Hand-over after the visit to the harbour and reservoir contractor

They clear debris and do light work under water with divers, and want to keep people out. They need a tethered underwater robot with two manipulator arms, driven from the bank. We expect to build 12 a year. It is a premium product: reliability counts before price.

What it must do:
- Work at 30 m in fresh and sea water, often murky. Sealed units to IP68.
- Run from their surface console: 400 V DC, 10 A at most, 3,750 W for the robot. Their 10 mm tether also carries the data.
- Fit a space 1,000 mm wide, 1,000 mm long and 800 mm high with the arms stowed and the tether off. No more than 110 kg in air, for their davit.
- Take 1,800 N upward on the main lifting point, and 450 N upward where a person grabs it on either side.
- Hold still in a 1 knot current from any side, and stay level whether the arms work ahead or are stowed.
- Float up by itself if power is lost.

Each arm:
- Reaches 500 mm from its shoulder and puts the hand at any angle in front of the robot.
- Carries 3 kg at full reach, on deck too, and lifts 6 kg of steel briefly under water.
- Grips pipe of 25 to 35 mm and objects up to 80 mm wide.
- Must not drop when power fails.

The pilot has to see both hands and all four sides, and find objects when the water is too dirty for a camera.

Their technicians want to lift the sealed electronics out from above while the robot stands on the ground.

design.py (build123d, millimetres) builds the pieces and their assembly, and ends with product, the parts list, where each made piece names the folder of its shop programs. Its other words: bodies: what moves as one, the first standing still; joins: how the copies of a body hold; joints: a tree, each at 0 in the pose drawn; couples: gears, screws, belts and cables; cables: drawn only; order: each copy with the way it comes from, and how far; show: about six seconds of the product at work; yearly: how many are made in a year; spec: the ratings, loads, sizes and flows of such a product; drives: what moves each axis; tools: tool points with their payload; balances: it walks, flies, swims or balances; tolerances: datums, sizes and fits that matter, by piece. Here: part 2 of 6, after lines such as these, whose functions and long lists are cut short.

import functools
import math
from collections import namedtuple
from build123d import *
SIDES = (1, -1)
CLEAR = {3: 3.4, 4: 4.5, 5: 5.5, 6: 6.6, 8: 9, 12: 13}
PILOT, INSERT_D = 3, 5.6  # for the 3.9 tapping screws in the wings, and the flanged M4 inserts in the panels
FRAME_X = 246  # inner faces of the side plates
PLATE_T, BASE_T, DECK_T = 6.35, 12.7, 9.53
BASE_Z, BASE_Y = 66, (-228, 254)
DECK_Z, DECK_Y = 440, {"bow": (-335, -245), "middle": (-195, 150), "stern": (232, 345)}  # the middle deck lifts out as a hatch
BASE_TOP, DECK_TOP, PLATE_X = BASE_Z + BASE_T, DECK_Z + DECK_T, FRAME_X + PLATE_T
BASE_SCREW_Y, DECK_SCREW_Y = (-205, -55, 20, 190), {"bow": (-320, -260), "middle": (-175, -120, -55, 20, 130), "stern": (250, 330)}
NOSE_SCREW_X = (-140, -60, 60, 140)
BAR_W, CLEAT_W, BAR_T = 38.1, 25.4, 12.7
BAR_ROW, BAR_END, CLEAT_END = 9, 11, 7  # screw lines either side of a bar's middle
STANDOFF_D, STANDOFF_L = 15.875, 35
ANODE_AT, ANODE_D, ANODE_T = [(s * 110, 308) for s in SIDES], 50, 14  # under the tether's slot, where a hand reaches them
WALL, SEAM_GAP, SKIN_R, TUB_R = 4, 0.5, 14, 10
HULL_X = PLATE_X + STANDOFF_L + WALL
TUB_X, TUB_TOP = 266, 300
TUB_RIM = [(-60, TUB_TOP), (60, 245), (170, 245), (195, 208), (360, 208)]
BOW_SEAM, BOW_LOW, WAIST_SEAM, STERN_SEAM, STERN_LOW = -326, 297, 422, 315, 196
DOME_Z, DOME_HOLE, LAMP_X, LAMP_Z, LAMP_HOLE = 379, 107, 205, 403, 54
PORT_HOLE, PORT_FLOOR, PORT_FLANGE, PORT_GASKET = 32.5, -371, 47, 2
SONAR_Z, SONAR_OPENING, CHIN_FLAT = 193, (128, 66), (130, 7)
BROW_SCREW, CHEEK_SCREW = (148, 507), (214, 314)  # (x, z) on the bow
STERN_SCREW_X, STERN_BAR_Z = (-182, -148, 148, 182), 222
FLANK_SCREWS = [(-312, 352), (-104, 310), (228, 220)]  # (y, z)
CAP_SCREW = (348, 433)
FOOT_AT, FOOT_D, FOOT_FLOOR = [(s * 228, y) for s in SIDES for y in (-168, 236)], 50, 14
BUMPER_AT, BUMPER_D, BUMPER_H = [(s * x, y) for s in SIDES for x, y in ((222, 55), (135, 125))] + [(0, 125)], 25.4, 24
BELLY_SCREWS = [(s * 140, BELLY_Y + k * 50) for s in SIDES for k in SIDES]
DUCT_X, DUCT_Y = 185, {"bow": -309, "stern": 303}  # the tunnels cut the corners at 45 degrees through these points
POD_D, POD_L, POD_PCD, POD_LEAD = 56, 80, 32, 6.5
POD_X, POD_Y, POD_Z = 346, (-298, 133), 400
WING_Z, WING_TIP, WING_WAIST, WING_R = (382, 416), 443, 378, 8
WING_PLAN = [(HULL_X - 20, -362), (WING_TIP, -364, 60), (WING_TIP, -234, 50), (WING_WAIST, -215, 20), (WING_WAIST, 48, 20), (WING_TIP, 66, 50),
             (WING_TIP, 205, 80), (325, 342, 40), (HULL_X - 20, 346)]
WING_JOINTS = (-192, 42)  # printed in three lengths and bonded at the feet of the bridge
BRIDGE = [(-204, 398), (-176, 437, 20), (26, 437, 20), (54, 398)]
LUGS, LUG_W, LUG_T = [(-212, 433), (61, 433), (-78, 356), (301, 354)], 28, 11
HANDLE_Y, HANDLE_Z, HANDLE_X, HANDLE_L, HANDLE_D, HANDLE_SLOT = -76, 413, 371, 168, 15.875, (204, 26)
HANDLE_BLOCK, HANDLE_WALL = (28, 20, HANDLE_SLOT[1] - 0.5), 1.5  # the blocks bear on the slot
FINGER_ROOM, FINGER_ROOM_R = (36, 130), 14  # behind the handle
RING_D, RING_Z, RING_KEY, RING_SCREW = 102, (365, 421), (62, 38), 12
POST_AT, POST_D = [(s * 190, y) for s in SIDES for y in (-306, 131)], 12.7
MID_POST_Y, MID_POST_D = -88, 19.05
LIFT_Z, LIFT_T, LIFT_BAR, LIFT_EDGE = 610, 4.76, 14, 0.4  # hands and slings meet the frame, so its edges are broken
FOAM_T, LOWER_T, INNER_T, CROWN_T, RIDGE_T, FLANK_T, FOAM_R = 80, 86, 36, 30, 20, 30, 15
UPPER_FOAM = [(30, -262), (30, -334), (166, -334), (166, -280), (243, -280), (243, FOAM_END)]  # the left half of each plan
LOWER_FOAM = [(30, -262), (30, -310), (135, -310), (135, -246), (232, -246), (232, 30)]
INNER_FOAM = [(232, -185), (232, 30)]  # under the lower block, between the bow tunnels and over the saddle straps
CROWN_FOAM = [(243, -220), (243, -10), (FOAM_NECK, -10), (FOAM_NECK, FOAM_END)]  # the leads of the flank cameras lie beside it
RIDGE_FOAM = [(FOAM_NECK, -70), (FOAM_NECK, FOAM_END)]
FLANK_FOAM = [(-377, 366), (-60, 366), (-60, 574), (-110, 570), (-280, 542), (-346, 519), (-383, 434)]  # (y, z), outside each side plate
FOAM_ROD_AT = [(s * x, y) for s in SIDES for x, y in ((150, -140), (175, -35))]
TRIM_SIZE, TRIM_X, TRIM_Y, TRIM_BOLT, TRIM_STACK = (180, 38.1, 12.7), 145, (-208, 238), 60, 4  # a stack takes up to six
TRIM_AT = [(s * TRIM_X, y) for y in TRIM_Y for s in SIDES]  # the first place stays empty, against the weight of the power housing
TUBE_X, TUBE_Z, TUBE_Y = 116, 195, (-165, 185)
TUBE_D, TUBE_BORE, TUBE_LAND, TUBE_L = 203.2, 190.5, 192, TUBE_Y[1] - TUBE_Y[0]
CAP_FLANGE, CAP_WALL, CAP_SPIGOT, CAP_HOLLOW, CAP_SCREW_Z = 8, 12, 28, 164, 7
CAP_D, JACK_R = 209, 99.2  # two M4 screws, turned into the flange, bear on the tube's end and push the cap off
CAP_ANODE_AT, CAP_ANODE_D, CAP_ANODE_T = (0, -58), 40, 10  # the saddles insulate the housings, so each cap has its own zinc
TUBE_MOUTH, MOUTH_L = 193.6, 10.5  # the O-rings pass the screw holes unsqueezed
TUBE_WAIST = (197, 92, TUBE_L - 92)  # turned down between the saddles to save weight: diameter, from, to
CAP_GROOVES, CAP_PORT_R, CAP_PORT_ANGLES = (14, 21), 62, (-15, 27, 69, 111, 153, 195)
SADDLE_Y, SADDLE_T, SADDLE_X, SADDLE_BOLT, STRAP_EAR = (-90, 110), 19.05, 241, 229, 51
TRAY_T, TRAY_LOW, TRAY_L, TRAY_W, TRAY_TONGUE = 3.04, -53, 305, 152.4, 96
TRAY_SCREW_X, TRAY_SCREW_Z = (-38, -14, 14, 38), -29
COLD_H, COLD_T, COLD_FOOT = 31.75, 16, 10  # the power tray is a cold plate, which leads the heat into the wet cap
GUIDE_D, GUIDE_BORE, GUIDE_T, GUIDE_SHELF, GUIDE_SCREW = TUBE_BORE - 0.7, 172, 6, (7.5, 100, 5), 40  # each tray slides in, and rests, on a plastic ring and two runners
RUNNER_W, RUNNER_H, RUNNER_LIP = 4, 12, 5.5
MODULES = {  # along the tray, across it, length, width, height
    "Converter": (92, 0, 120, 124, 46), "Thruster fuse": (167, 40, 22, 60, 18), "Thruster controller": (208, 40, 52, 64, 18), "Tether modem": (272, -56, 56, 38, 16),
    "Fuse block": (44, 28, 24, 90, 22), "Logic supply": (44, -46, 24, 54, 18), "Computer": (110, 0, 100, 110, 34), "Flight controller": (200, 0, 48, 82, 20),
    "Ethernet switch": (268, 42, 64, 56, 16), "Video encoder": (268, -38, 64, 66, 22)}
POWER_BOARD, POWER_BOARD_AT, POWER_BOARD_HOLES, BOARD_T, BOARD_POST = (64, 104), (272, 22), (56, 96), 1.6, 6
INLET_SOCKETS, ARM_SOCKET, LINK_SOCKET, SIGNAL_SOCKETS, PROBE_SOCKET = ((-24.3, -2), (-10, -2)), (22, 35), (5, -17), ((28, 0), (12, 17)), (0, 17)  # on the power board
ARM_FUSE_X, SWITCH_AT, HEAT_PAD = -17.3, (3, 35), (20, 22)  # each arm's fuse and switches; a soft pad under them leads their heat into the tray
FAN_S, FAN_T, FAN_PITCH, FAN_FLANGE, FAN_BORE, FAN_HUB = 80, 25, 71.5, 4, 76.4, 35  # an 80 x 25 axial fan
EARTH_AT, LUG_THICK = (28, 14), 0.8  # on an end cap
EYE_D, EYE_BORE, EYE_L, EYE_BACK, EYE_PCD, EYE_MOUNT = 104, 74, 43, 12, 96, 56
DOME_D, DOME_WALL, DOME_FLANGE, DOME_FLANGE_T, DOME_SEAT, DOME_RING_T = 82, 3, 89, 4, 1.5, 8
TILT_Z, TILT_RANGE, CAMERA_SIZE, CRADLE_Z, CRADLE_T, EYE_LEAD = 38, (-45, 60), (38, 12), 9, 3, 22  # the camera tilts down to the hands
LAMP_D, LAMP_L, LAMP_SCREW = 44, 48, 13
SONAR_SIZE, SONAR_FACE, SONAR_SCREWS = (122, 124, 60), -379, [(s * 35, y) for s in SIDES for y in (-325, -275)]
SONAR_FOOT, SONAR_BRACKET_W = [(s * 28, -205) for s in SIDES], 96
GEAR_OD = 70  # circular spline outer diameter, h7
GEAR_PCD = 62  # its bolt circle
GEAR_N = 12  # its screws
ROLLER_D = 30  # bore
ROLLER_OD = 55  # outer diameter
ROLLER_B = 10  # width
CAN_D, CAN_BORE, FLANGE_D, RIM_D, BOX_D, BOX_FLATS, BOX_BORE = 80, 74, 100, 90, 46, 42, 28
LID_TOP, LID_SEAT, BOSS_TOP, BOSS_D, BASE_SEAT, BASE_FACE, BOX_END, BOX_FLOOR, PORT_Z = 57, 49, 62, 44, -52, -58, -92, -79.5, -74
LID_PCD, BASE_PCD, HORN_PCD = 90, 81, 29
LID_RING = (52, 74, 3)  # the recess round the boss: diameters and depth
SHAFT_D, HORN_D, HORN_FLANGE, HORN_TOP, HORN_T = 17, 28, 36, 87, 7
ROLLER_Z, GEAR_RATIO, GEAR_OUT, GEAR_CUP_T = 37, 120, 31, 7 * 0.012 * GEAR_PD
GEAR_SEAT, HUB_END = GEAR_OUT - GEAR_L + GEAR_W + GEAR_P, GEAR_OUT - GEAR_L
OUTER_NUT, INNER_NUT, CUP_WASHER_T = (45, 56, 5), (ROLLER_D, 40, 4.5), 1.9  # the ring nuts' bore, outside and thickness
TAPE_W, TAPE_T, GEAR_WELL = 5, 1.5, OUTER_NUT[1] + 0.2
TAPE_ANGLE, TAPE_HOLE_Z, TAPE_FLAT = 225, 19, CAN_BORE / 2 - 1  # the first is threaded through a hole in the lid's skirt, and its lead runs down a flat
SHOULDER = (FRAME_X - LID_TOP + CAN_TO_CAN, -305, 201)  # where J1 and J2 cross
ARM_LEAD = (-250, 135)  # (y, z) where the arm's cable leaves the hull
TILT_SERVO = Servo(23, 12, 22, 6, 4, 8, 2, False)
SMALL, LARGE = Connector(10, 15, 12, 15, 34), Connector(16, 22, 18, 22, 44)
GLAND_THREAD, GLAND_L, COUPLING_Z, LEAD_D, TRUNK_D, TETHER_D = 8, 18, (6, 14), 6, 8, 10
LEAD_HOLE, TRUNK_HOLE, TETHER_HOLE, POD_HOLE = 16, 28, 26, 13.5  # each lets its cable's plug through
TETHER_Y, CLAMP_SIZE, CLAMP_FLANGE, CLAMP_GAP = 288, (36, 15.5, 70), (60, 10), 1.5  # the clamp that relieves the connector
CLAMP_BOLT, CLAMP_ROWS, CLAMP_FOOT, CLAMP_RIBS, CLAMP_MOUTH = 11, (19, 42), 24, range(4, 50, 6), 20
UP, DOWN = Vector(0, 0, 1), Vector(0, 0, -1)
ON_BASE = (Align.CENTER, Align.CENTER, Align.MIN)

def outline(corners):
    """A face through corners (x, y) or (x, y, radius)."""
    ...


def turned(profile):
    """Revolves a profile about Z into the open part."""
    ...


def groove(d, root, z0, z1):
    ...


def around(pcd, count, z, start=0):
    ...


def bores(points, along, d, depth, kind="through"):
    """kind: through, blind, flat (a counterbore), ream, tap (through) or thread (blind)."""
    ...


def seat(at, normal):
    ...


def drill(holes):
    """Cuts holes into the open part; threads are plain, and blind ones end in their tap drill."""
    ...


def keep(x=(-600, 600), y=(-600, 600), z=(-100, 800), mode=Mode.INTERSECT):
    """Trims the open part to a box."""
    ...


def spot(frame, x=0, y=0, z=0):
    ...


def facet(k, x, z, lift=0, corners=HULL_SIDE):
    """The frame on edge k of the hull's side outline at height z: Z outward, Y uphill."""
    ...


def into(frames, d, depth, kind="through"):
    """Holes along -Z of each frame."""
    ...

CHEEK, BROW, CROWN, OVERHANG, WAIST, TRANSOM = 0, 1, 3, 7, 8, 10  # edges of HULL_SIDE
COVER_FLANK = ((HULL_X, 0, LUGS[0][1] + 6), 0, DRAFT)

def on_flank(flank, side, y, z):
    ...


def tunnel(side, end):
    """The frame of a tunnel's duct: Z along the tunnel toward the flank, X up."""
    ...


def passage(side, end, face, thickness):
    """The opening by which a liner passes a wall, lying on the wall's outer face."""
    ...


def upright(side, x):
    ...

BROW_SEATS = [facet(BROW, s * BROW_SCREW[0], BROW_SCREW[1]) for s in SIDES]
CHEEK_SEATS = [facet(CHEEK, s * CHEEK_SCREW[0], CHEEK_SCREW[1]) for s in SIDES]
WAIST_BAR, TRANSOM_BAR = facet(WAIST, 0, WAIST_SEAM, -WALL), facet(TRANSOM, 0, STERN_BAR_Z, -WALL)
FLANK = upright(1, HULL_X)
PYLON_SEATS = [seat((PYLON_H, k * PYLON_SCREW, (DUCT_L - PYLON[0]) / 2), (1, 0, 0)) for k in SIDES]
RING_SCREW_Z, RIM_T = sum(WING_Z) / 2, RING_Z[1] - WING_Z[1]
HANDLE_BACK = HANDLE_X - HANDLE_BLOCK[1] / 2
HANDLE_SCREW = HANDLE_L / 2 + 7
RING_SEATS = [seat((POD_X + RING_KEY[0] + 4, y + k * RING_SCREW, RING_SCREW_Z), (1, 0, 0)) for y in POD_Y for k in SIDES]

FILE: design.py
@functools.cache
def wing():
    with BuildPart() as body:
        extrude(Plane.XY.offset(WING_Z[0]) * outline(WING_PLAN), WING_Z[1] - WING_Z[0], dir=UP)
        fillet([e for e in body.edges() if e.center().X > HULL_X - 19 and e.bounding_box().size.Z < 1], WING_R)
        with BuildPart() as bridge:
            extrude(Plane.YZ.offset(HULL_X - 20) * outline(BRIDGE), WING_WAIST + 20.5 - HULL_X, dir=(1, 0, 0))
            fillet([e for e in bridge.faces().sort_by(Axis.X)[-1].edges() if e.center().Z > BRIDGE[0][1] + 1], WING_R - 2)
        for y, z in LUGS:
            with BuildSketch(Plane.YZ.offset(HULL_X - 20)):
                with Locations((y, (z + RING_SCREW_Z) / 2)):
                    SlotCenterToCenter(abs(z - RING_SCREW_Z), LUG_W, rotation=90)
            extrude(amount=20 + LUG_T)
        keep(x=(HULL_X, 500))
        with Locations(on_flank(COVER_FLANK, 1, 0, WAIST_SEAM + 20)):  # it lies on the top cover's leaning flank
            Box(800, 41, 2, align=(Align.CENTER, Align.CENTER, Align.MAX), mode=Mode.SUBTRACT)
        arch = [(BRIDGE[0][0] + 22, WING_Z[0] - 1), (BRIDGE[1][0] + 30, WING_Z[0] + 11, 40), (BRIDGE[2][0] - 30, WING_Z[0] + 11, 40), (BRIDGE[3][0] - 22, WING_Z[0] - 1)]
        extrude(Plane.YZ.offset(HULL_X + LUG_T + 0.5) * outline(arch), 120, dir=(1, 0, 0), mode=Mode.SUBTRACT)
        with BuildSketch(Plane.YZ.offset(HANDLE_BACK), mode=Mode.PRIVATE) as slot:
            with Locations((HANDLE_Y, HANDLE_Z)):
                RectangleRounded(*HANDLE_SLOT, 7)
        extrude(slot.sketch, 40, mode=Mode.SUBTRACT)
        with BuildSketch(Plane.XY.offset(WING_Z[0]), mode=Mode.PRIVATE) as hand:  # room for the fingers
            with Locations((HANDLE_BACK + 1, HANDLE_Y)):
                RectangleRounded(*FINGER_ROOM, FINGER_ROOM_R, align=(Align.MAX, Align.CENTER))
        extrude(hand.sketch, 70, mode=Mode.SUBTRACT)
        with Locations((HANDLE_BACK, HANDLE_Y, HANDLE_Z)):  # it opens square into the slot
            Box(FINGER_ROOM[0] / 2, FINGER_ROOM[1], HANDLE_SLOT[1], align=(Align.MAX, Align.CENTER, Align.CENTER), mode=Mode.SUBTRACT)
        for y in POD_Y:
            with Locations((POD_X, y, WING_Z[0])):
                Cylinder(RING_D / 2 + 0.2, 60, align=ON_BASE, mode=Mode.SUBTRACT)
                Box(RING_KEY[0], RING_KEY[1] + 0.6, RING_SCREW_Z + 8.4 - WING_Z[0], align=(Align.MIN, Align.CENTER, Align.MIN), mode=Mode.SUBTRACT)
        drill(into([f * Pos(0, 0, 40) for f in RING_SEATS], 9.5, 40, "flat") + into(RING_SEATS, CLEAR[4], 4)
              + bores([(HULL_X + LUG_T, y, z) for y, z in LUGS], (-1, 0, 0), CLEAR[6], LUG_T)
              + bores([(HULL_X, y, POD_Z + POD_LEAD) for y in POD_Y], (1, 0, 0), POD_HOLE + 0.5, 5)
              + bores([(HANDLE_BACK, HANDLE_Y + k * HANDLE_SCREW, HANDLE_Z) for k in SIDES], (-1, 0, 0), PILOT, 12, "flat"))
    return body.part


def wing_length(k, side):
    """One of the three bonded lengths; the outer two have a tongue that fits the middle one."""
    ends = (-500, *WING_JOINTS, 500)
    with BuildPart() as length:
        add(wing())
        keep(y=ends[k:k + 2])
        for joint, way in zip(WING_JOINTS, SIDES):
            play = 0.15 * (k == 1)
            if k == 1 or joint in ends[k:k + 2]:
                with Locations((HULL_X + 34, joint + way * 10, RING_SCREW_Z + 5)):
                    Box(44 + 2 * play, 20 + 2 * play, 14 + 2 * play, mode=Mode.SUBTRACT if k == 1 else Mode.ADD)
        if side < 0:
            mirror(about=Plane.YZ, mode=Mode.REPLACE)
    return length.part


def make_left_wing_front():
    return wing_length(0, 1)


def make_left_wing_middle():
    return wing_length(1, 1)


def make_left_wing_rear():
    return wing_length(2, 1)


def make_right_wing_front():
    return wing_length(0, -1)


def make_right_wing_middle():
    return wing_length(1, -1)


def make_right_wing_rear():
    return wing_length(2, -1)


def make_handle_bar():
    with BuildPart() as bar:
        with BuildSketch():
            Circle(HANDLE_D / 2)
            Circle(HANDLE_D / 2 - HANDLE_WALL, mode=Mode.SUBTRACT)
        extrude(amount=HANDLE_L / 2, both=True)
    return bar.part


def make_handle_block():
    """z = 0 lies on the back of the slot; the bar's end is at x = 0 and the bar toward -X."""
    length, depth, height = HANDLE_BLOCK
    with BuildPart() as block:
        Box(length, height, depth, align=ON_BASE)
        chamfer(block.edges().filter_by(Axis.Z), 2.5)
        drill(bores([(-length / 2, 0, depth / 2)], (1, 0, 0), HANDLE_D + 0.3, length / 2 + 0.2, "flat")
              + bores([(HANDLE_SCREW - HANDLE_L / 2, 0, depth)], DOWN, 8.5, depth - 4, "flat") + bores([(HANDLE_SCREW - HANDLE_L / 2, 0, 4)], DOWN, CLEAR[4], 4))
    return block.part


# ---------------------------------------------------------------- frame
def cleat_frames(seats):
    """X runs from a side plate inward, Z out through the panel."""
    return [f * Pos(math.copysign(FRAME_X, f.position.X) - f.position.X, 0, -WALL) * Rot(0, 0, 180 * (f.position.X > 0)) for f in seats]


def bar_ends(x, way, half):
    return [seat((x, k * half, -BAR_T / 2), (way, 0, 0)) for k in SIDES]


BAR_ENDS = bar_ends(FRAME_X, 1, BAR_END) + bar_ends(-FRAME_X, -1, BAR_END)
CLEAT_ENDS = bar_ends(0, -1, CLEAT_END)
CROSS_BAR_HOLES = into(BAR_ENDS, 5, 12, "thread") + bores([(x, BAR_ROW, 0) for x in STERN_SCREW_X] + [(0, k * BAR_ROW, 0) for k in SIDES], DOWN, 5, BAR_T, "tap")
CROSS_BARS = [WAIST_BAR, TRANSOM_BAR * Rot(0, 0, 180)]
BROW_CLEAT_L, CHEEK_CLEAT_L = FRAME_X - BROW_SCREW[0] + 10, FRAME_X - CHEEK_SCREW[0] + 10


def cleat_holes(length):
    return into(CLEAT_ENDS, 5, 12, "thread") + bores([(length - 10, 0, 0)], DOWN, 5, BAR_T, "tap")


def make_cross_bar():
    with BuildPart() as bar:
        Box(2 * FRAME_X, BAR_W, BAR_T, align=(Align.CENTER, Align.CENTER, Align.MAX))
        drill(CROSS_BAR_HOLES)
    return bar.part


def cleat(length):
    with BuildPart() as bar:
        Box(length, CLEAT_W, BAR_T, align=(Align.MIN, Align.CENTER, Align.MAX))
        drill(cleat_holes(length))
    return bar.part


def make_brow_cleat():
    return cleat(BROW_CLEAT_L)


def make_cheek_cleat():
    return cleat(CHEEK_CLEAT_L)


BASE_EDGE = [seat((s * FRAME_X, y, BASE_Z + BASE_T / 2), (s, 0, 0)) for s in SIDES for y in BASE_SCREW_Y]
DECK_EDGE = {deck: [seat((s * FRAME_X, y, DECK_Z + DECK_T / 2), (s, 0, 0)) for s in SIDES for y in rows] for deck, rows in DECK_SCREW_Y.items()}
STERN_BAR_ENDS = [bar * end for bar in CROSS_BARS for end in BAR_ENDS]
BOW_CLEAT_ENDS = [f * end for f in cleat_frames(BROW_SEATS + CHEEK_SEATS) for end in CLEAT_ENDS]
STANDOFF_AT = FLANK_SCREWS + LUGS + [CAP_SCREW]
SHOULDER_MOUNTS = [(SHOULDER[1] + p.X, SHOULDER[2] + p.Y) for p in around(LID_PCD, 6, 0)]
POD_LEADS = [(y, POD_Z + POD_LEAD) for y in POD_Y]
SIDE_PLATE_HOLES = (bores([(f.position.Y, f.position.Z, PLATE_T) for f in sum(DECK_EDGE.values(), BASE_EDGE) + STERN_BAR_ENDS + BOW_CLEAT_ENDS if f.position.X > 0]
                          + [(*p, PLATE_T) for p in SHOULDER_MOUNTS], DOWN, CLEAR[5], PLATE_T)
                    + bores([(*p, PLATE_T) for p in STANDOFF_AT], DOWN, CLEAR[6], PLATE_T)
                    + bores([(*p, PLATE_T) for p in POD_LEADS], DOWN, LEAD_HOLE, PLATE_T))


STANDOFF = [(0, 0), (STANDOFF_D - 0.4, 0, 0.5), (STANDOFF_D - 0.4, STANDOFF_L, 0.5), (0, STANDOFF_L)]
STANDOFF_HOLES = bores([(0, 0, 0)], UP, 6, 12, "thread") + bores([(0, 0, STANDOFF_L)], DOWN, 6, 12, "thread")


def make_panel_standoff():
    with BuildPart() as post:
        turned(STANDOFF)
        drill(STANDOFF_HOLES)
    return post.part


def inside(k, z):
    """The point (y, z) just behind edge k of the skin."""
    return tuple(facet(k, 0, z, -WALL - 0.5).position)[1:]


def make_side_plate():
    top, rim = DECK_TOP + 5, TUB_RIM[-1][1] + 1
    with BuildPart() as plate:
        with BuildSketch():
            add(outline([(BASE_Y[0] - 2, BASE_Z + 0.5, 10), (BASE_Y[1] + 8, BASE_Z + 0.5, 10), (296, 114, 40), (314, rim), (inside(TRANSOM, rim - 2)[0] - 0.3, rim), (*inside(TRANSOM, 250), 5),
                         (350, 300, 30), (*inside(WAIST, 398), 5), (*inside(WAIST, top), 5), (-310, top, 25), (-348, 524, 5), (*inside(BROW, 521), 3), (*inside(BROW, 436), 25),
                         inside(CHEEK, TUB_TOP + 0.7), (-381, TUB_TOP + 0.7), (-373, 162, 15)]))
            with Locations(SHOULDER[1:]):
                Circle(BOSS_D / 2 + 0.3, mode=Mode.SUBTRACT)
            with Locations(ARM_LEAD):
                Circle(TRUNK_HOLE / 2, mode=Mode.SUBTRACT)
            for end in DUCT_Y:
                add((FLANK.inverse() * Pos(HULL_X - PLATE_X, 0, 0) * passage(1, end, upright(1, PLATE_X), PLATE_T)).face(), mode=Mode.SUBTRACT)
            for y0, y1, z0, z1 in ((-215, -20, 108, 232), (10, 200, 108, 232), (-45, 130, 262, 385)):
                add(outline([(y0, z0, 20), (y1, z0, 20), (y1, z1, 20), (y0, z1, 20)]), mode=Mode.SUBTRACT)
        extrude(amount=PLATE_T, dir=UP)
        drill(SIDE_PLATE_HOLES)
    return plate.part


SADDLE_BOLTS, TRIM_BOLTS = [(s * SADDLE_BOLT, y) for y in SADDLE_Y for s in SIDES], [(x + k * TRIM_BOLT, y) for x, y in TRIM_AT for k in SIDES]
BASE_DECK_HOLES = (into([Pos(0, 0, -BASE_Z) * f for f in BASE_EDGE], 5, 12, "thread")
                   + bores([(*p, BASE_T) for p in FOOT_AT + SADDLE_BOLTS + TRIM_BOLTS], DOWN, 8, BASE_T, "tap")
                   + bores([(*p, BASE_T) for p in BUMPER_AT + BELLY_SCREWS], DOWN, 6, BASE_T, "tap") + bores([(*p, BASE_T) for p in SONAR_FOOT], DOWN, 5, BASE_T, "tap"))


def base_deck_plan():
    with BuildSketch() as plan:
        with Locations((0, sum(BASE_Y) / 2)):
            RectangleRounded(2 * FRAME_X, BASE_Y[1] - BASE_Y[0], 5)
        for x, y, w, h in ((0, -146, 220, 66), (105, 10, 180, 150), (-105, 10, 180, 150), (0, 187, 380, 74)):
            with Locations((x, y)):
                RectangleRounded(w, h, 20, mode=Mode.SUBTRACT)
    return plan.sketch


def make_base_deck():
    with BuildPart() as deck:
        extrude(base_deck_plan(), BASE_T, dir=UP)
        drill(BASE_DECK_HOLES)
    return deck.part


NOSE_SEATS = [seat((x, DECK_Y["bow"][0], DECK_Z + DECK_T / 2), (0, -1, 0)) for x in NOSE_SCREW_X]
DUCT_SEATS = {end: [tunnel(s, end) * f for s in SIDES for f in PYLON_SEATS] for end in DUCT_Y}
DECK_POSTS = {deck: [p for p in POST_AT if y0 < p[1] < y1] for deck, (y0, y1) in DECK_Y.items()}
CLAMP_PLACES = [Pos(0, TETHER_Y, DECK_TOP) * Rot(0, 0, turn) for turn in (0, 180)]
CLAMP_FEET = [(s * CLAMP_FOOT, (CLAMP_GAP + CLAMP_SIZE[1]) / 2, CLAMP_FLANGE[1]) for s in SIDES]


def through_deck(points, d, kind="through"):
    return bores([(*tuple(p)[:2], DECK_T) for p in points], DOWN, d, DECK_T, kind)


def deck_holes(deck):
    edge = into([Pos(0, 0, -DECK_Z) * f for f in DECK_EDGE[deck] + NOSE_SEATS * (deck == "bow")], 5, 12, "thread")
    own = {"middle": through_deck(FOAM_ROD_AT, 8, "tap") + through_deck([(0, MID_POST_Y)], CLEAR[12]),
           "stern": through_deck([spot(f, *p) for f in CLAMP_PLACES for p in CLAMP_FEET], 5, "tap") + through_deck(ANODE_AT, 6, "tap")}
    return edge + through_deck([f.position for f in DUCT_SEATS.get(deck, [])], CLEAR[5]) + through_deck(DECK_POSTS[deck], CLEAR[8]) + own.get(deck, [])


def upper_deck(deck, window_y, window):
    y0, y1 = DECK_Y[deck]
    with BuildPart() as plate:
        with BuildSketch():
            with Locations((0, (y0 + y1) / 2)):
                RectangleRounded(2 * FRAME_X, y1 - y0, 5)
            with Locations((0, window_y)):
                RectangleRounded(*window, 20, mode=Mode.SUBTRACT)
            if deck == "stern":
                with Locations((0, TETHER_Y)):
                    Circle(TETHER_HOLE / 2, mode=Mode.SUBTRACT)
        extrude(amount=DECK_T)
        drill(deck_holes(deck))
    return plate.part


def make_bow_deck():
    return upper_deck("bow", DECK_Y["bow"][1], (290, 120))


def make_middle_deck():
    return upper_deck("middle", 35, (320, 170))


def make_stern_deck():
    return upper_deck("stern", DECK_Y["stern"][0], (320, 70))


CLAMP_BOLTS = [seat((s * CLAMP_BOLT, CLAMP_GAP / 2 + CLAMP_SIZE[1], z), (0, 1, 0)) for s in SIDES for z in CLAMP_ROWS]


def make_tether_clamp():
    """One of two halves, which never meet: the screws sink the ribs into the jacket. Its mouth bends the tether no tighter than three diameters."""
    (width, depth, height), r, bend = CLAMP_SIZE, TETHER_D / 2, 3 * TETHER_D
    ribs = [p for z in CLAMP_RIBS for p in ((r, z - 1.2), (r - 0.5, z - 0.4), (r - 0.5, z + 0.4), (r, z + 1.2))]
    lip = (r + bend - math.sqrt(bend ** 2 - CLAMP_MOUTH ** 2), height)
    with BuildPart() as half:
        with Locations((0, CLAMP_GAP / 2)):
            Box(width, depth, height, align=(Align.CENTER, Align.MIN, Align.MIN))
            Box(CLAMP_FLANGE[0], depth, CLAMP_FLANGE[1], align=(Align.CENTER, Align.MIN, Align.MIN))
        with BuildSketch(Plane.XZ):
            with BuildLine():
                Polyline(lip, (0, height), (0, 0), (r + 1.5, 0), (r, 2), *ribs, (r, height - CLAMP_MOUTH))
                RadiusArc((r, height - CLAMP_MOUTH), lip, bend)
            make_face()
        revolve(axis=Axis.Z, mode=Mode.SUBTRACT)
        drill(into(CLAMP_BOLTS, CLEAR[5], depth) + bores(CLAMP_FEET, DOWN, CLEAR[5] + 1, CLAMP_FLANGE[1]))
    return half.part


def foam_plan(half):
    return outline([(x, y, FOAM_R) for x, y in half + [(-x, y) for x, y in half[::-1]]])


def foam_holes(half, t):
    """For the rods and the post that pass a block; the ridge and inner blocks are bonded on, and clear the rods' washers."""
    within = foam_plan(half).face().is_inside
    passing = ((FOAM_ROD_AT, 25 if half in (RIDGE_FOAM, INNER_FOAM) else 10), ([(0, MID_POST_Y)], 22))
    return [h for points, d in passing for h in bores([(*p, t) for p in points if within(p)], DOWN, d, t)]


def foam(half, t):
    with BuildPart() as block:
        extrude(foam_plan(half), t, dir=UP)
        drill(foam_holes(half, t))
    return block.part


def make_upper_foam_block():
    return foam(UPPER_FOAM, FOAM_T)


def make_lower_foam_block():
    return foam(LOWER_FOAM, LOWER_T)


def make_inner_foam_block():
    return foam(INNER_FOAM, INNER_T)


def make_crown_foam_block():
    return foam(CROWN_FOAM, CROWN_T)


def make_ridge_foam_block():
    return foam(RIDGE_FOAM, RIDGE_T)


def flank_foam_plan():
    return outline([(*p, FOAM_R) for p in FLANK_FOAM])


def flank_foam_holes():
    """For what stands on the side plate: screws, a standoff and a grommet."""
    screws = [(f.position.Y, f.position.Z) for f in sum(DECK_EDGE.values(), BOW_CLEAT_ENDS) if f.position.X > 0]
    within = flank_foam_plan().face().is_inside
    return [h for points, d in ((screws, 12), (STANDOFF_AT + POD_LEADS, 22)) for h in bores([(*p, FLANK_T) for p in points if within(p)], DOWN, d, FLANK_T)]


def make_flank_foam_block():
    with BuildPart() as block:
        extrude(flank_foam_plan(), FLANK_T, dir=UP)
        drill(flank_foam_holes())
    return block.part


TRIM_HOLES = bores([(s * TRIM_BOLT, 0, TRIM_SIZE[2]) for s in SIDES], DOWN, CLEAR[8], TRIM_SIZE[2])


def make_trim_weight():
    with BuildPart() as weight:
        Box(*TRIM_SIZE, align=ON_BASE)
        drill(TRIM_HOLES)
    return weight.part


# ---------------------------------------------------------------- lifting gear
POST_H, TOMMY_Z = LIFT_Z - DECK_TOP, 45


def post_profile(d):
    return [(0, 0), (d, 0, 0.4), (d, POST_H, 0.4), (0, POST_H)]


def post_holes(d, thread):
    """Tapped at both ends; a bar through the cross hole holds it while it is screwed down."""
    return bores([(0, 0, 0)], UP, thread, 2.5 * thread, "thread") + bores([(0, 0, POST_H)], DOWN, thread, 2.5 * thread, "thread") + bores([(d / 2, 0, TOMMY_Z)], (-1, 0, 0), 4, d)


def post(d, thread):
    with BuildPart() as rod:
        turned(post_profile(d))
        drill(post_holes(d, thread))
    return rod.part


def make_corner_post():
    return post(POST_D, 8)


def make_middle_post():
    return post(MID_POST_D, 12)


def lifting_frame_plan():
    (x, y0), (_, y1), gap = POST_AT[0], POST_AT[1], LIFT_BAR / 2
    middle = (0, MID_POST_Y)
    with BuildSketch() as plan:
        with Locations((0, (y0 + y1) / 2)):
            RectangleRounded(2 * x + LIFT_BAR, y1 - y0 + LIFT_BAR, gap - 1)
        bays = [[(s * x, y0), (s * x, y1), middle] for s in SIDES] + [[(s * x, y), (0, y), middle] for s in SIDES for y in (y0, y1)]
        for bay in bays:
            window = offset(outline(bay), -gap - 4, mode=Mode.PRIVATE)
            add(offset(window, 4, mode=Mode.PRIVATE), mode=Mode.SUBTRACT)
        with Locations(*POST_AT):
            Circle(13)
        with Locations(middle):
            Circle(34)
            Circle(CLEAR[12] / 2, mode=Mode.SUBTRACT)
        with Locations(*POST_AT):
            Circle(CLEAR[8] / 2, mode=Mode.SUBTRACT)
    return plan.sketch


def make_lifting_frame():
    with BuildPart() as frame:
        extrude(lifting_frame_plan(), LIFT_T, dir=UP)
        chamfer([e for f in frame.faces().filter_by(Plane.XY) for e in f.edges()], LIFT_EDGE)
    return frame.part


def lifting_eye(thread, ring, wire, rise):
    with BuildPart() as eye:
        Cylinder(thread / 2, 2.2 * thread, align=(Align.CENTER, Align.CENTER, Align.MAX))
        Cone(thread * 1.15, wire / 2 - 0.5, rise - ring / 2 + wire * 0.6, align=ON_BASE)
        with Locations(Location((0, 0, rise), (90, 0, 0))):
            Torus((ring - wire) / 2, wire / 2)
    return eye.part


def make_corner_eye():
    return lifting_eye(8, 38, 7, 33)


def make_middle_eye():
    return lifting_eye(12, 56, 9, 51)


# ---------------------------------------------------------------- bent brackets: the section lies in XZ, the bends run along Y
def bend_radius(t):
    return 1.5 * t if t > 4 else t


def folded(path, t, width):
    """A strip whose left face follows path (x, z), t thick to the right of it."""
    points, r = [Vector(*p) for p in path], bend_radius(t)
    rights = [Vector((b - a).Y, -(b - a).X).normalized() * t for a, b in zip(points, points[1:])]
    left, right = [path[0]], [tuple(points[0] + rights[0])[:2]]
    for k in range(1, len(path) - 1):
        turns_left = rights[k - 1].cross(rights[k]).Z > 0
        left.append((*path[k], r if turns_left else r + t))
        right.append((*tuple(points[k] + rights[k - 1] + rights[k])[:2], r + t if turns_left else r))
    extrude(Plane.XZ * outline(left + [path[-1], tuple(points[-1] + rights[-1])[:2]] + right[::-1]), width / 2, both=True)


def round_off(x, way, width, radius):
    """Rounds the corners of the legs that end at x."""
    corners = [(x + way, -width), (x + way, width), (x - way * width, width), (x - way * width, -width)]
    end = [(x, -width / 2, radius), (x, width / 2, radius), (x - way * 2 * width, width / 2), (x - way * 2 * width, -width / 2)]
    waste = outline(corners).face().cut(outline(end).face()).intersect(outline([(x + way, -width), (x + way, width), (x - way * radius, width), (x - way * radius, -width)]).face())
    extrude(Compound(list(waste.faces())), 300, both=True, mode=Mode.SUBTRACT)


SONAR_LOW = SONAR_Z - SONAR_SIZE[2] / 2
SONAR_BRACKET = [(-345, SONAR_LOW), (-228, SONAR_LOW), (-228, BASE_TOP + TRAY_T), (-192, BASE_TOP + TRAY_T)]  # its x is the hull's y
SONAR_BRACKET_HOLES = (bores([(y, x, SONAR_LOW) for x, y in SONAR_SCREWS], DOWN, CLEAR[5], TRAY_T) + bores([(y, x, BASE_TOP + TRAY_T) for x, y in SONAR_FOOT], DOWN, CLEAR[5], TRAY_T))


def make_sonar_bracket():
    with BuildPart() as bracket:
        folded(SONAR_BRACKET, TRAY_T, SONAR_BRACKET_W)
        drill(SONAR_BRACKET_HOLES)
    return bracket.part


# ---------------------------------------------------------------- pressure housings
LAND_L = CAP_SPIGOT + 2
TUBE_END = [(TUBE_BORE, LAND_L + 2), (TUBE_LAND, LAND_L), (TUBE_LAND, MOUTH_L + 2.5), (TUBE_MOUTH, MOUTH_L), (TUBE_MOUTH, 0, 0.6), (TUBE_D - 0.4, 0, 0.5)]
TUBE = TUBE_END + groove(TUBE_D - 0.4, *TUBE_WAIST) + [(d, TUBE_L - z, *edge) for d, z, *edge in TUBE_END[::-1]]
CAP_SCREW_ANGLES = (45, 135, 225, 315)


def radial(d, z, angles):
    return [Rot(0, 0, a) * seat((d / 2, 0, z), (1, 0, 0)) for a in angles]


TUBE_HOLES = into(radial(TUBE_D - 0.4, CAP_SCREW_Z, CAP_SCREW_ANGLES) + radial(TUBE_D - 0.4, TUBE_L - CAP_SCREW_Z, CAP_SCREW_ANGLES), CLEAR[4], 6)


def make_pressure_tube():
    with BuildPart() as tube:
        turned(TUBE)
        drill(TUBE_HOLES)
    return tube.part


# An end cap's outer face is z = 0, with Z outward and Y up. Its grooves take O-rings of 3 cord, squeezed 22%.
CAP_NECK, CAP_FIT, CAP_ROOT, CAP_GROOVE_W = TUBE_MOUTH - 0.3, TUBE_LAND - 0.12, TUBE_LAND - 4.7, 4

END_CAP = [(0, 0), (CAP_D, 0, 1), (CAP_D, -CAP_FLANGE, 0.5), (CAP_NECK, -CAP_FLANGE), (CAP_NECK, -CAP_FLANGE - MOUTH_L), (CAP_FIT, -CAP_FLANGE - MOUTH_L - 1),
           *[p for z in CAP_GROOVES for p in groove(CAP_FIT, CAP_ROOT, -CAP_FLANGE - z, -CAP_FLANGE - z - CAP_GROOVE_W)],
           (CAP_FIT, -CAP_FLANGE - CAP_SPIGOT, 1), (CAP_HOLLOW, -CAP_FLANGE - CAP_SPIGOT, 0.5), (CAP_HOLLOW, -CAP_WALL), (0, -CAP_WALL)]
CAP_PORTS = [Pos(Vector(CAP_PORT_R, 0).rotate(Axis.Z, a)) for a in CAP_PORT_ANGLES]
CAP_SOCKETS = [LARGE, SMALL, SMALL, SMALL, SMALL, LARGE]
TRAY_SEATS = [seat((x, TRAY_SCREW_Z, -CAP_WALL), DOWN) for x in TRAY_SCREW_X]
EARTH_SEAT, PROBE_SEAT = seat((*EARTH_AT, -CAP_WALL), DOWN), seat((0, -(CAP_HOLLOW + CAP_FIT) / 4, -CAP_FLANGE - CAP_SPIGOT), DOWN)
END_CAP_HOLES = ([h for f, size in zip(CAP_PORTS + [Pos()], CAP_SOCKETS + [LARGE]) for h in into([f], size.thread, CAP_WALL, "tap")]
                 + into(TRAY_SEATS + [EARTH_SEAT, Pos(*CAP_ANODE_AT)], 4, 7.5, "thread") + bores(around(2 * JACK_R, 2, 0, 90), DOWN, 4, CAP_FLANGE, "tap")
                 + into(radial(CAP_NECK, -CAP_FLANGE - CAP_SCREW_Z, CAP_SCREW_ANGLES), 4, 9, "thread"))


def make_end_cap():
    with BuildPart() as cap:
        turned(END_CAP)
        drill(END_CAP_HOLES)
    return cap.part


def module_screws(name):
    length, width = MODULES[name][2:4]
    return [(k * (length / 2 - 6), k * (width / 2 - 6), 0) for k in SIDES] + [(k * (length / 2 - 6), -k * (width / 2 - 6), 0) for k in SIDES] * (length > 90)


POWER_MODULES = [("Converter", 1), ("Tether modem", 1)] + [(name, k) for name in ("Thruster fuse", "Thruster controller") for k in SIDES]
CONTROL_MODULES = [("Fuse block", 1), ("Logic supply", 1), ("Computer", 1), ("Flight controller", 1), ("Ethernet switch", 1), ("Video encoder", 1)]
BOARD_POSTS = [(a * POWER_BOARD_HOLES[0] / 2, b * POWER_BOARD_HOLES[1] / 2, 0) for a in SIDES for b in SIDES]
TRAY_Z, COLD_TOP = TRAY_LOW + TRAY_T, TRAY_LOW + COLD_T
TRAY = [(TRAY_T, TRAY_SCREW_Z + 10), (TRAY_T, TRAY_Z), (TRAY_L - 3, TRAY_Z)]  # x runs forward from the rear cap's inner face
GUIDE_SCREWS = [Vector(TRAY_L - 4, k * GUIDE_SCREW, TRAY_LOW) for k in SIDES]


def module_place(name, side):
    return Pos(MODULES[name][0], side * MODULES[name][1], COLD_TOP if (name, side) in POWER_MODULES else TRAY_Z)


def tray_holes(modules, foot, t):
    feet = [spot(module_place(*m), *p) for m in modules for p in module_screws(m[0])]
    return bores([(foot, y, TRAY_SCREW_Z) for y in TRAY_SCREW_X], (-1, 0, 0), CLEAR[4], foot) + bores(feet, DOWN, CLEAR[3], t)


POWER_TRAY_HOLES = (tray_holes(POWER_MODULES, COLD_FOOT, COLD_T) + bores([spot(Pos(*POWER_BOARD_AT, COLD_TOP), *p) for p in BOARD_POSTS], DOWN, 3, 7.5, "thread")
                    + bores(GUIDE_SCREWS, UP, 3, 7.5, "thread"))
CONTROL_TRAY_HOLES = tray_holes(CONTROL_MODULES, TRAY_T, TRAY_T) + bores(GUIDE_SCREWS, UP, 3, TRAY_T, "tap")


def cold_plate_notch(side):
    """Beside the foot, which reaches into the cap's hollow."""
    ys = sorted((side * TRAY_TONGUE / 2, side * (TRAY_TONGUE / 2 + 38)))
    return outline([(x, y, 10) for x, y in ((-20, ys[0]), (LAND_L, ys[0]), (LAND_L, ys[1]), (-20, ys[1]))])


def make_power_tray():
    """Its foot and the converter are bedded in heat paste on bare metal. With the fan, 190 W leave the converter about 40 K over the water."""
    top = TRAY_LOW + COLD_H
    with BuildPart() as plate:
        extrude(Plane.XZ * outline([(0, TRAY_LOW), (TRAY_L, TRAY_LOW), (TRAY_L, COLD_TOP), (COLD_FOOT, COLD_TOP), (COLD_FOOT, top), (0, top)]), TRAY_W / 2, both=True)
        for side in SIDES:
            extrude(cold_plate_notch(side), TRAY_LOW, dir=UP, mode=Mode.SUBTRACT)
        drill(POWER_TRAY_HOLES)
    return plate.part


def make_control_tray():
    with BuildPart() as plate:
        folded(TRAY, TRAY_T, TRAY_TONGUE)
        with BuildSketch(Plane.XY.offset(TRAY_Z)):
            with Locations(((TRAY_L + LAND_L) / 2, 0)):
                RectangleRounded(TRAY_L - LAND_L, TRAY_W, 4)
        extrude(amount=-TRAY_T)
        drill(CONTROL_TRAY_HOLES)
    return plate.part


def make_tray_ring():
    """It goes into the tube first and holds the tray's free end; the front cap's leads pass through it."""
    length, width, t = GUIDE_SHELF
    with BuildPart() as guide:
        with BuildSketch(Plane.YZ.offset(TRAY_L)):
            Circle(GUIDE_D / 2)
            Circle(GUIDE_BORE / 2, mode=Mode.SUBTRACT)
            with Locations((0, TRAY_LOW - t - 1.5)):
                Rectangle(2 * math.sqrt(GUIDE_BORE ** 2 / 4 - TRAY_LOW ** 2), 2 * t + 3)
        extrude(amount=GUIDE_T)
        chamfer(guide.edges().filter_by(GeomType.CIRCLE).group_by(SortBy.RADIUS)[-1], 1.5)
        keep(x=(TRAY_L - length, TRAY_L), y=(-width / 2, width / 2), z=(TRAY_LOW - t, TRAY_LOW), mode=Mode.ADD)
        drill(bores(GUIDE_SCREWS, DOWN, CLEAR[3], t))
    return guide.part


RUNNER_L = TRAY_L - LAND_L - 10


def make_tray_runner():
    """It is bonded round a lower edge of a tray, and keeps the metal off the tube's sealing land; the tube's axis is X."""
    edge, top, low = TRAY_W / 2, TRAY_LOW + RUNNER_H, TRAY_LOW - RUNNER_LIP
    with BuildPart() as runner:
        with BuildSketch(Plane.YZ):
            add(outline([(edge - RUNNER_W, low), (GUIDE_D / 2, low), (GUIDE_D / 2, top), (edge, top), (edge, TRAY_LOW), (edge - RUNNER_W, TRAY_LOW)]))
            Circle(GUIDE_D / 2, mode=Mode.INTERSECT)
        extrude(amount=RUNNER_L / 2, both=True)
    return runner.part


FAN_SCREWS = [(a * FAN_PITCH / 2, b * FAN_PITCH / 2, 0) for a in SIDES for b in SIDES]


def module_holes(name):
    return bores(module_screws(name), UP, 3, 7, "thread") + bores([(x, y, MODULES[name][4]) for x, y, _ in FAN_SCREWS], DOWN, 4, 8, "thread") * (name == "Converter")


def module(name):
    """A cased electronics unit with a ribbed lid and tapped feet; the converter has deep fins under its fan."""
    length, width, height = MODULES[name][2:]
    pitch, count, slot = (6, 11, (length, 4, height)) if name == "Converter" else (8, int(width / 8) - 1, (length - 16, 4, height / 4))
    with BuildPart() as case:
        Box(length, width, height, align=ON_BASE)
        fillet(case.edges().filter_by(Axis.Z), 2.5)
        with Locations((0, 0, height)):
            with GridLocations(0, pitch, 1, count):
                Box(*slot, mode=Mode.SUBTRACT)
        drill(module_holes(name))
    return case.part


def make_fan_frame():
    with BuildPart() as frame:
        with BuildSketch(Plane.XY, Plane.XY.offset(FAN_T - FAN_FLANGE)):
            RectangleRounded(FAN_S, FAN_S, 3.5)
        extrude(amount=FAN_FLANGE)
        Cylinder(FAN_S / 2 - 0.2, FAN_T, align=ON_BASE)
        Hole(FAN_BORE / 2)
        Cylinder(FAN_HUB / 2, 3, align=ON_BASE)
        for turn in (0, 90):
            Box(FAN_BORE + 1, 4, 3, rotation=(0, 0, turn), align=ON_BASE)
        drill(bores(FAN_SCREWS, UP, 4.3, FAN_T))
    return frame.part


def make_fan_rotor():
    with BuildPart() as rotor:
        with Locations((0, 0, FAN_T / 2 + 1.5)):
            Cylinder(FAN_HUB / 2, FAN_T - 3.8)
            with PolarLocations((FAN_HUB + FAN_BORE) / 4 - 3, 7):
                Box((FAN_BORE - FAN_HUB) / 2, 22, 1.2, rotation=(45, 0, 0))
    return rotor.part


def make_earth_lug():
    with BuildPart() as lug:
        with BuildSketch():
            Circle(4.25)
            Rectangle(7.6, 3.4, align=(Align.MIN, Align.CENTER))
            Circle(2.15, mode=Mode.SUBTRACT)
        extrude(amount=LUG_THICK)
        with BuildSketch(Plane.YZ.offset(7)):
            with Locations((0, 2)):
                Circle(2)
                Circle(1.3, mode=Mode.SUBTRACT)
        extrude(amount=4.8)
    return lug.part


def make_power_board():
    with BuildPart() as board:
        with BuildSketch():
            Rectangle(*POWER_BOARD)
            with Locations(*BOARD_POSTS):
                Circle(1.6, mode=Mode.SUBTRACT)
            with Locations(*INLET_SOCKETS):  # the terminals' screws pass, and the fuse holders' pegs
                Circle(2.15, mode=Mode.SUBTRACT)
            with Locations(*[(ARM_FUSE_X, k * SWITCH_AT[1]) for k in SIDES]):
                Circle(1.2, mode=Mode.SUBTRACT)
        extrude(amount=BOARD_T)
    return board.part


def make_heat_pad():  # it is drawn squeezed
    with BuildPart() as pad:
        Box(*HEAT_PAD, BOARD_POST, align=ON_BASE)
    return pad.part


# Saddle and strap are drawn flat, with y = 0 on the tubes' axes; the bolts close the gap between them.
SADDLE_H, SADDLE_GAP = TUBE_Z - BASE_TOP, 1
SADDLE_HOLES = [h for y, way in ((-SADDLE_H, 1), (-SADDLE_GAP, -1)) for h in bores([(s * SADDLE_BOLT, y, SADDLE_T / 2) for s in SIDES], (0, way, 0), CLEAR[8], SADDLE_H / 2 + 1, "flat")]
STRAP_HOLES = bores([(s * SADDLE_BOLT, STRAP_EAR, SADDLE_T / 2) for s in SIDES], (0, -1, 0), CLEAR[8], STRAP_EAR)


def cradles(corners):
    with BuildSketch() as plan:
        add(outline([(-c[0], *c[1:]) for c in corners[::-1] if c[0]] + corners))
        with Locations(*[(s * TUBE_X, 0) for s in SIDES]):
            Circle(TUBE_D / 2 - 0.2, mode=Mode.SUBTRACT)
    return plan.sketch


def saddle_plan():
    return cradles([(30, -SADDLE_H), (SADDLE_X, -SADDLE_H, 3), (SADDLE_X, -SADDLE_GAP, 3)])


def strap_plan():
    crown = TUBE_D / 2 + 16
    return cradles([(0, 78, 20), (TUBE_X - 50, crown, 60), (TUBE_X + 62, crown, 70), (SADDLE_BOLT - 10, STRAP_EAR, 8), (SADDLE_X, STRAP_EAR, 3), (SADDLE_X, SADDLE_GAP, 3)])


def make_saddle():
    with BuildPart() as saddle:
        extrude(saddle_plan(), SADDLE_T, dir=UP)
        drill(SADDLE_HOLES)
    return saddle.part


def make_saddle_strap():
    with BuildPart() as strap:
        extrude(strap_plan(), SADDLE_T, dir=UP)
        drill(STRAP_HOLES)
    return strap.part


# ---------------------------------------------------------------- bow camera, lamps, ports and sonar
EYE_MOUNTS, EYE_SCREWS, CARRIER_SCREWS = around(EYE_MOUNT, 4, 0, 45), around(EYE_PCD, 6, EYE_L, 30), [(k * 26, 0, EYE_BACK) for k in SIDES]
LAMP_SCREWS = [(0, k * LAMP_SCREW, 0) for k in SIDES]
EYE_PLACE, LAMP_PLACES = Pos(0, DOME_Z, PLATE_T), [Pos(s * LAMP_X, LAMP_Z, PLATE_T) for s in SIDES]  # on the nose plate
LAMP_LEADS = [Vector(s * (LAMP_X - 65), LAMP_Z) for s in SIDES]
NOSE_PLATE_HOLES = (bores([(x, DECK_Z + DECK_T / 2, PLATE_T) for x in NOSE_SCREW_X], DOWN, CLEAR[5], PLATE_T)
                    + bores([spot(EYE_PLACE, *p) for p in EYE_MOUNTS] + [spot(f, *p) for f in LAMP_PLACES for p in LAMP_SCREWS], DOWN, CLEAR[4], PLATE_T)
                    + bores([p + UP * PLATE_T for p in LAMP_LEADS], DOWN, LEAD_HOLE, PLATE_T))


def make_nose_plate():
    half = [(34, DOME_Z - 32, 8), (60, LAMP_Z - 24, 15), (LAMP_X + 24, LAMP_Z - 24, 10), (LAMP_X + 24, LAMP_Z + 24, 10), (160, DECK_TOP + 4, 10)]
    with BuildPart() as plate:
        with BuildSketch():
            add(outline(half + [(-x, z, r) for x, z, r in half[::-1]]))
            with Locations((0, DOME_Z + EYE_LEAD / 2)):
                SlotCenterToCenter(EYE_LEAD, LARGE.plug_d + 2, rotation=90, mode=Mode.SUBTRACT)
        extrude(amount=PLATE_T, dir=UP)
        drill(NOSE_PLATE_HOLES)
    return plate.part


DOME_SPIGOT = EYE_BORE + 6  # the O-ring lies round it
CAMERA_HOUSING = [(0, 0), (EYE_D, 0, 1), (EYE_D, EYE_L, 0.5), (DOME_SPIGOT, EYE_L), (DOME_SPIGOT, EYE_L + DOME_SEAT), (EYE_BORE, EYE_L + DOME_SEAT, 0.4), (EYE_BORE, EYE_BACK), (0, EYE_BACK)]
CAMERA_HOUSING_HOLES = (bores(EYE_MOUNTS, UP, 4, 7.5, "thread") + bores([(0, 0, 0), (0, EYE_LEAD, 0)], UP, 10, EYE_BACK, "tap") + bores(EYE_SCREWS, DOWN, 3, 8, "thread")
                        + bores(CARRIER_SCREWS, DOWN, 3, 7, "thread"))
DOME_RING = [(DOME_FLANGE + 0.4, 0, 0.4), (EYE_D, 0, 0.4), (EYE_D, DOME_RING_T, 1), (DOME_D + 1, DOME_RING_T, 0.6), (DOME_D + 1, DOME_SEAT + DOME_FLANGE_T), (DOME_FLANGE + 0.4, DOME_SEAT + DOME_FLANGE_T)]
DOME_RING_HOLES = bores(around(EYE_PCD, 6, DOME_RING_T, 30), DOWN, CLEAR[3], DOME_RING_T)


def make_camera_housing():
    with BuildPart() as cup:
        turned(CAMERA_HOUSING)
        drill(CAMERA_HOUSING_HOLES)
    return cup.part


def make_dome_ring():
    with BuildPart() as ring:
        turned(DOME_RING)
        drill(DOME_RING_HOLES)
    return ring.part


def make_dome():
    with BuildPart() as dome:
        Sphere(DOME_D / 2, arc_size1=0, align=ON_BASE)
        Cylinder(DOME_FLANGE / 2, DOME_FLANGE_T, align=ON_BASE)
        Sphere(DOME_D / 2 - DOME_WALL, mode=Mode.SUBTRACT)
    return dome.part


CAMERA_SCREWS = [(0, k * 13, 0) for k in SIDES]
CAMERA_HOLES = bores(CAMERA_SCREWS, UP, 3, 7, "thread")
CARRIER_L = TILT_Z - EYE_BACK - TILT_SERVO.length + TILT_SERVO.axis
TILT_SCREWS = [(k * 6, 0, CARRIER_L - 3) for k in SIDES]
TILT_SERVO_HOLES = bores([(TILT_SERVO.length - TILT_SERVO.axis, 0, TILT_SERVO.height / 2 + x) for x, _, _ in TILT_SCREWS], (-1, 0, 0), 3, 6.5, "thread")
CRADLE_X = TILT_SERVO.height / 2 + TILT_SERVO.horn


def make_camera_carrier():  # the tilt servo stands on it
    with BuildPart() as carrier:
        extrude(Plane.XZ * outline([(-31, 0), (-16, 0), (-16, CARRIER_L - 3), (16, CARRIER_L - 3), (16, 0), (31, 0), (31, 3), (19, 3, 1), (19, CARRIER_L, 2), (-19, CARRIER_L, 2), (-19, 3, 1), (-31, 3)]),
                8, both=True)
        drill(bores([(x, y, 0) for x, y, _ in CARRIER_SCREWS] + TILT_SCREWS, UP, CLEAR[3], 3))
    return carrier.part


def cradle_seats():
    return [forward(CRADLE_X + CRADLE_T) * Pos(p) for p in horn_screws(TILT_SERVO, 0)]


def make_camera_cradle():  # it tilts about the X axis
    with BuildPart() as cradle:
        with BuildSketch(Plane.XY.offset(CRADLE_Z)):
            RectangleRounded(2 * (CRADLE_X + CRADLE_T), 34, 3)
        extrude(amount=CRADLE_T)
        extrude(Plane.YZ.offset(CRADLE_X) * outline([(-8, -8, 7), (8, -8, 7), (8, CRADLE_Z), (-8, CRADLE_Z)]), CRADLE_T, dir=(1, 0, 0))
        drill(bores([(x, y, CRADLE_Z) for x, y, _ in CAMERA_SCREWS], UP, CLEAR[3], CRADLE_T, "flat") + into(cradle_seats(), CLEAR[3], CRADLE_T, "flat"))
    return cradle.part


def make_bow_camera():
    side, depth = CAMERA_SIZE
    with BuildPart() as camera:
        Box(side, side, depth, align=ON_BASE)
        fillet(camera.edges().filter_by(Axis.Z), 3)
        drill(CAMERA_HOLES + bores([(0, 0, depth)], DOWN, 12, 7, "flat"))
    return camera.part


def make_bow_camera_lens():
    with BuildPart() as lens:
        turned([(0, -6), (12, -6), (12, 0), (20, 0), (20, 10, 1), (14, 10), (12, 8.5), (0, 8.5)])
    return lens.part


LAMP_HOLES = bores(LAMP_SCREWS, UP, 4, 9, "thread")


def make_lamp():  # its window is left out
    with BuildPart() as lamp:
        turned([(0, 0), (LAMP_D, 0, 1), *[p for z in (14, 20, 26) for p in groove(LAMP_D, LAMP_D - 5, z, z + 3)], (LAMP_D, LAMP_L, 2), (24, LAMP_L), (24, LAMP_L - 8), (0, LAMP_L - 8)])
        drill(LAMP_HOLES)
    return lamp.part


def make_lamp_reflector():
    with BuildPart() as reflector:
        turned([(0, 0), (24, 0), (24, 8), (21, 8), (9, 2), (6, 2), (4, 4), (0, 4)])
    return reflector.part


PORT_L, PORT_RIM = 34, 4


def make_port_camera():
    with BuildPart() as camera:
        turned([(0, -PORT_L), (32, -PORT_L, 1), (32, 0), (PORT_FLANGE, 0), (PORT_FLANGE, PORT_RIM, 1), (28, PORT_RIM, 0.8), (28, 0.5), (0, 0.5)])
        with Locations((0, 0, PORT_RIM)):
            with PolarLocations(19, 8):
                Cylinder(1.7, 2, mode=Mode.SUBTRACT)
    return camera.part


def make_port_lens():
    with BuildPart() as lens:
        revolve(Plane.XZ * outline([(0, 0.5), (14, 0.5), (14, 2.5), (7, 5, 12), (0, 5)]), Axis.Z)
    return lens.part


def make_port_nut():
    with BuildPart() as nut:
        turned([(32, 0), (40, 0, 0.6), (40, 6, 0.6), (32, 6)])
        with PolarLocations(20, 6):
            Box(4, 4, 14, mode=Mode.SUBTRACT)
    return nut.part


SONAR_HOLES = bores([(x, y - SONAR_FACE, 0) for x, y in SONAR_SCREWS], UP, 5, 9, "thread")


def make_sonar():
    """Its face is y = 0 and its underside z = 0."""
    width, length, height = SONAR_SIZE
    half = [(width / 2, 0, 8), (width / 2, 30, 20), (width / 2 - 20, height, 12)]
    with BuildPart() as sonar:
        extrude(Plane.XZ * outline(half + [(-x, z, r) for x, z, r in half[::-1]]), length, dir=(0, 1, 0))
        with BuildSketch(Plane.XZ):  # the transmitter above the receiving array
            with Locations((0, 41)):
                RectangleRounded(46, 18, 4)
        extrude(amount=1.5)
        drill(SONAR_HOLES)
    return sonar.part


def make_sonar_array_frame():
    with BuildPart() as frame:
        with BuildSketch(Plane.XZ):
            with Locations((0, 13)):
                RectangleRounded(SONAR_SIZE[0] - 8, 22, 9)
                RectangleRounded(SONAR_SIZE[0] - 16, 14, 6, mode=Mode.SUBTRACT)
        extrude(amount=3)
    return frame.part


# ---------------------------------------------------------------- joint can: the drive is built on the output lid, and the can slides over it
SPIGOT, SEAL_ROOT, SEAL_W, SEAL_Z = CAN_BORE - 0.06, CAN_BORE - 3.1, 2.7, (42, -49.6)  # O-rings of 2 cord, squeezed 22%
FLANGE_LOW, RIM_TOP, SKIRT_END, BASE_SPIGOT = LID_SEAT - 9, BASE_SEAT + 12, -5, BASE_SEAT + 8
LIP_SEAL, CLIP = (30, 7), (8.6, 1, 1.1)  # DIN 3760 17 x 30 x 7; DIN 471 9 x 1
ROLLER_TOP = ROLLER_Z + ROLLER_B
# Both seats of the roller bearing are 0.1 shallower than its rings, so that the ring nuts clamp it and shut its split.
LID_RELIEF, SHAFT_RELIEF = (OUTER_NUT[1] + 0.4, ROLLER_Z + 0.1, ROLLER_Z - 1.9), (ROLLER_D - 1.2, ROLLER_TOP - 0.1, ROLLER_TOP + 1.4)
LID_THREAD_END, SHAFT_THREAD_END = ROLLER_Z - 8, ROLLER_TOP + INNER_NUT[2]
LID_SCREWS, BASE_SCREWS, GEAR_SCREWS = around(LID_PCD, 6, LID_TOP), around(BASE_PCD, 6, BASE_FACE), around(GEAR_PCD, GEAR_N, 0)
LID_SINK, BASE_SINK = 4.2, 3.1
LID_NECK, MOTOR_WAIST = (62, 23, 35), (56, -30, -8)  # turned down to save weight: diameter, from, to

JOINT_CAN = [(CAN_BORE, BASE_SEAT, 1), (RIM_D, BASE_SEAT, 0.4), (RIM_D, RIM_TOP), (CAN_D, RIM_TOP), (CAN_D, FLANGE_LOW), (FLANGE_D, FLANGE_LOW), (FLANGE_D, LID_SEAT, 0.4), (CAN_BORE, LID_SEAT, 1)]
JOINT_CAN_HOLES = bores(around(LID_PCD, 6, LID_SEAT), DOWN, 4, LID_SEAT - FLANGE_LOW, "tap") + bores(around(BASE_PCD, 6, BASE_SEAT), UP, 3, 8, "thread")


def make_joint_can():
    with BuildPart() as can:
        turned(JOINT_CAN)
        drill(JOINT_CAN_HOLES)
    return can.part


def output_lid_profile(thread=OUTER_NUT[1]):
    return [(GEAR_OD + 0.02, SKIRT_END, 0.5), (SPIGOT - 0.5, SKIRT_END, 0.4), *groove(SPIGOT - 0.5, *LID_NECK),
            (SPIGOT - 0.5, SEAL_Z[0] - 5), (SPIGOT, SEAL_Z[0] - 4), *groove(SPIGOT, SEAL_ROOT, SEAL_Z[0], SEAL_Z[0] + SEAL_W),
            (SPIGOT, LID_SEAT), (FLANGE_D, LID_SEAT, 0.4), (FLANGE_D, LID_TOP, 1), (BOSS_D, LID_TOP), (BOSS_D, BOSS_TOP, 1), (LIP_SEAL[0], BOSS_TOP, 0.6),
            (LIP_SEAL[0], BOSS_TOP - LIP_SEAL[1]), (SHAFT_D + 2, BOSS_TOP - LIP_SEAL[1]), (SHAFT_D + 2, ROLLER_TOP + 5.5), (OUTER_NUT[0], ROLLER_TOP + 5.5), (OUTER_NUT[0], ROLLER_TOP),
            (ROLLER_OD, ROLLER_TOP), *groove(ROLLER_OD, *LID_RELIEF)[:3], (thread, LID_RELIEF[2]), (thread, LID_THREAD_END), (GEAR_WELL, LID_THREAD_END - 1),
            (GEAR_WELL, GEAR_SEAT, 0.4), (GEAR_OD + 0.02, GEAR_SEAT)]


LID_MOUNTS, LID_DOWELS = around(LID_PCD, 6, LID_TOP, 30), [Vector(-LID_PCD / 2, 0, LID_TOP).rotate(Axis.Z, k * 15) for k in SIDES]
OUTPUT_LID_HOLES = (bores(LID_SCREWS, DOWN, 7.6, LID_SINK, "flat") + bores(LID_SCREWS, DOWN, CLEAR[4], LID_TOP - LID_SEAT) + bores(LID_MOUNTS, DOWN, 5, LID_TOP - LID_SEAT, "tap")
                    + bores([p + UP * GEAR_SEAT for p in GEAR_SCREWS], UP, 3, 10, "thread") + bores(LID_DOWELS, DOWN, 4, LID_TOP - LID_SEAT, "ream"))


TAPE_HOLE = into(radial(2 * TAPE_FLAT, TAPE_HOLE_Z, [TAPE_ANGLE]), TAPE_W + 1, TAPE_FLAT - GEAR_WELL / 2)


def lid_recess():
    with BuildSketch(Plane.XY.offset(LID_TOP)) as recess:
        Circle(LID_RING[1] / 2)
        Circle(LID_RING[0] / 2, mode=Mode.SUBTRACT)
    return recess.sketch


def make_output_lid():
    with BuildPart() as lid:
        turned(output_lid_profile())
        extrude(lid_recess(), -LID_RING[2], mode=Mode.SUBTRACT)
        with Locations(Rot(0, 0, TAPE_ANGLE) * Pos(TAPE_FLAT, 0, SKIRT_END)):
            Box(2, CAN_BORE, LID_NECK[1] - SKIRT_END, align=(Align.MIN, Align.CENTER, Align.MIN), mode=Mode.SUBTRACT)
        drill(OUTPUT_LID_HOLES + TAPE_HOLE)
    return lid.part
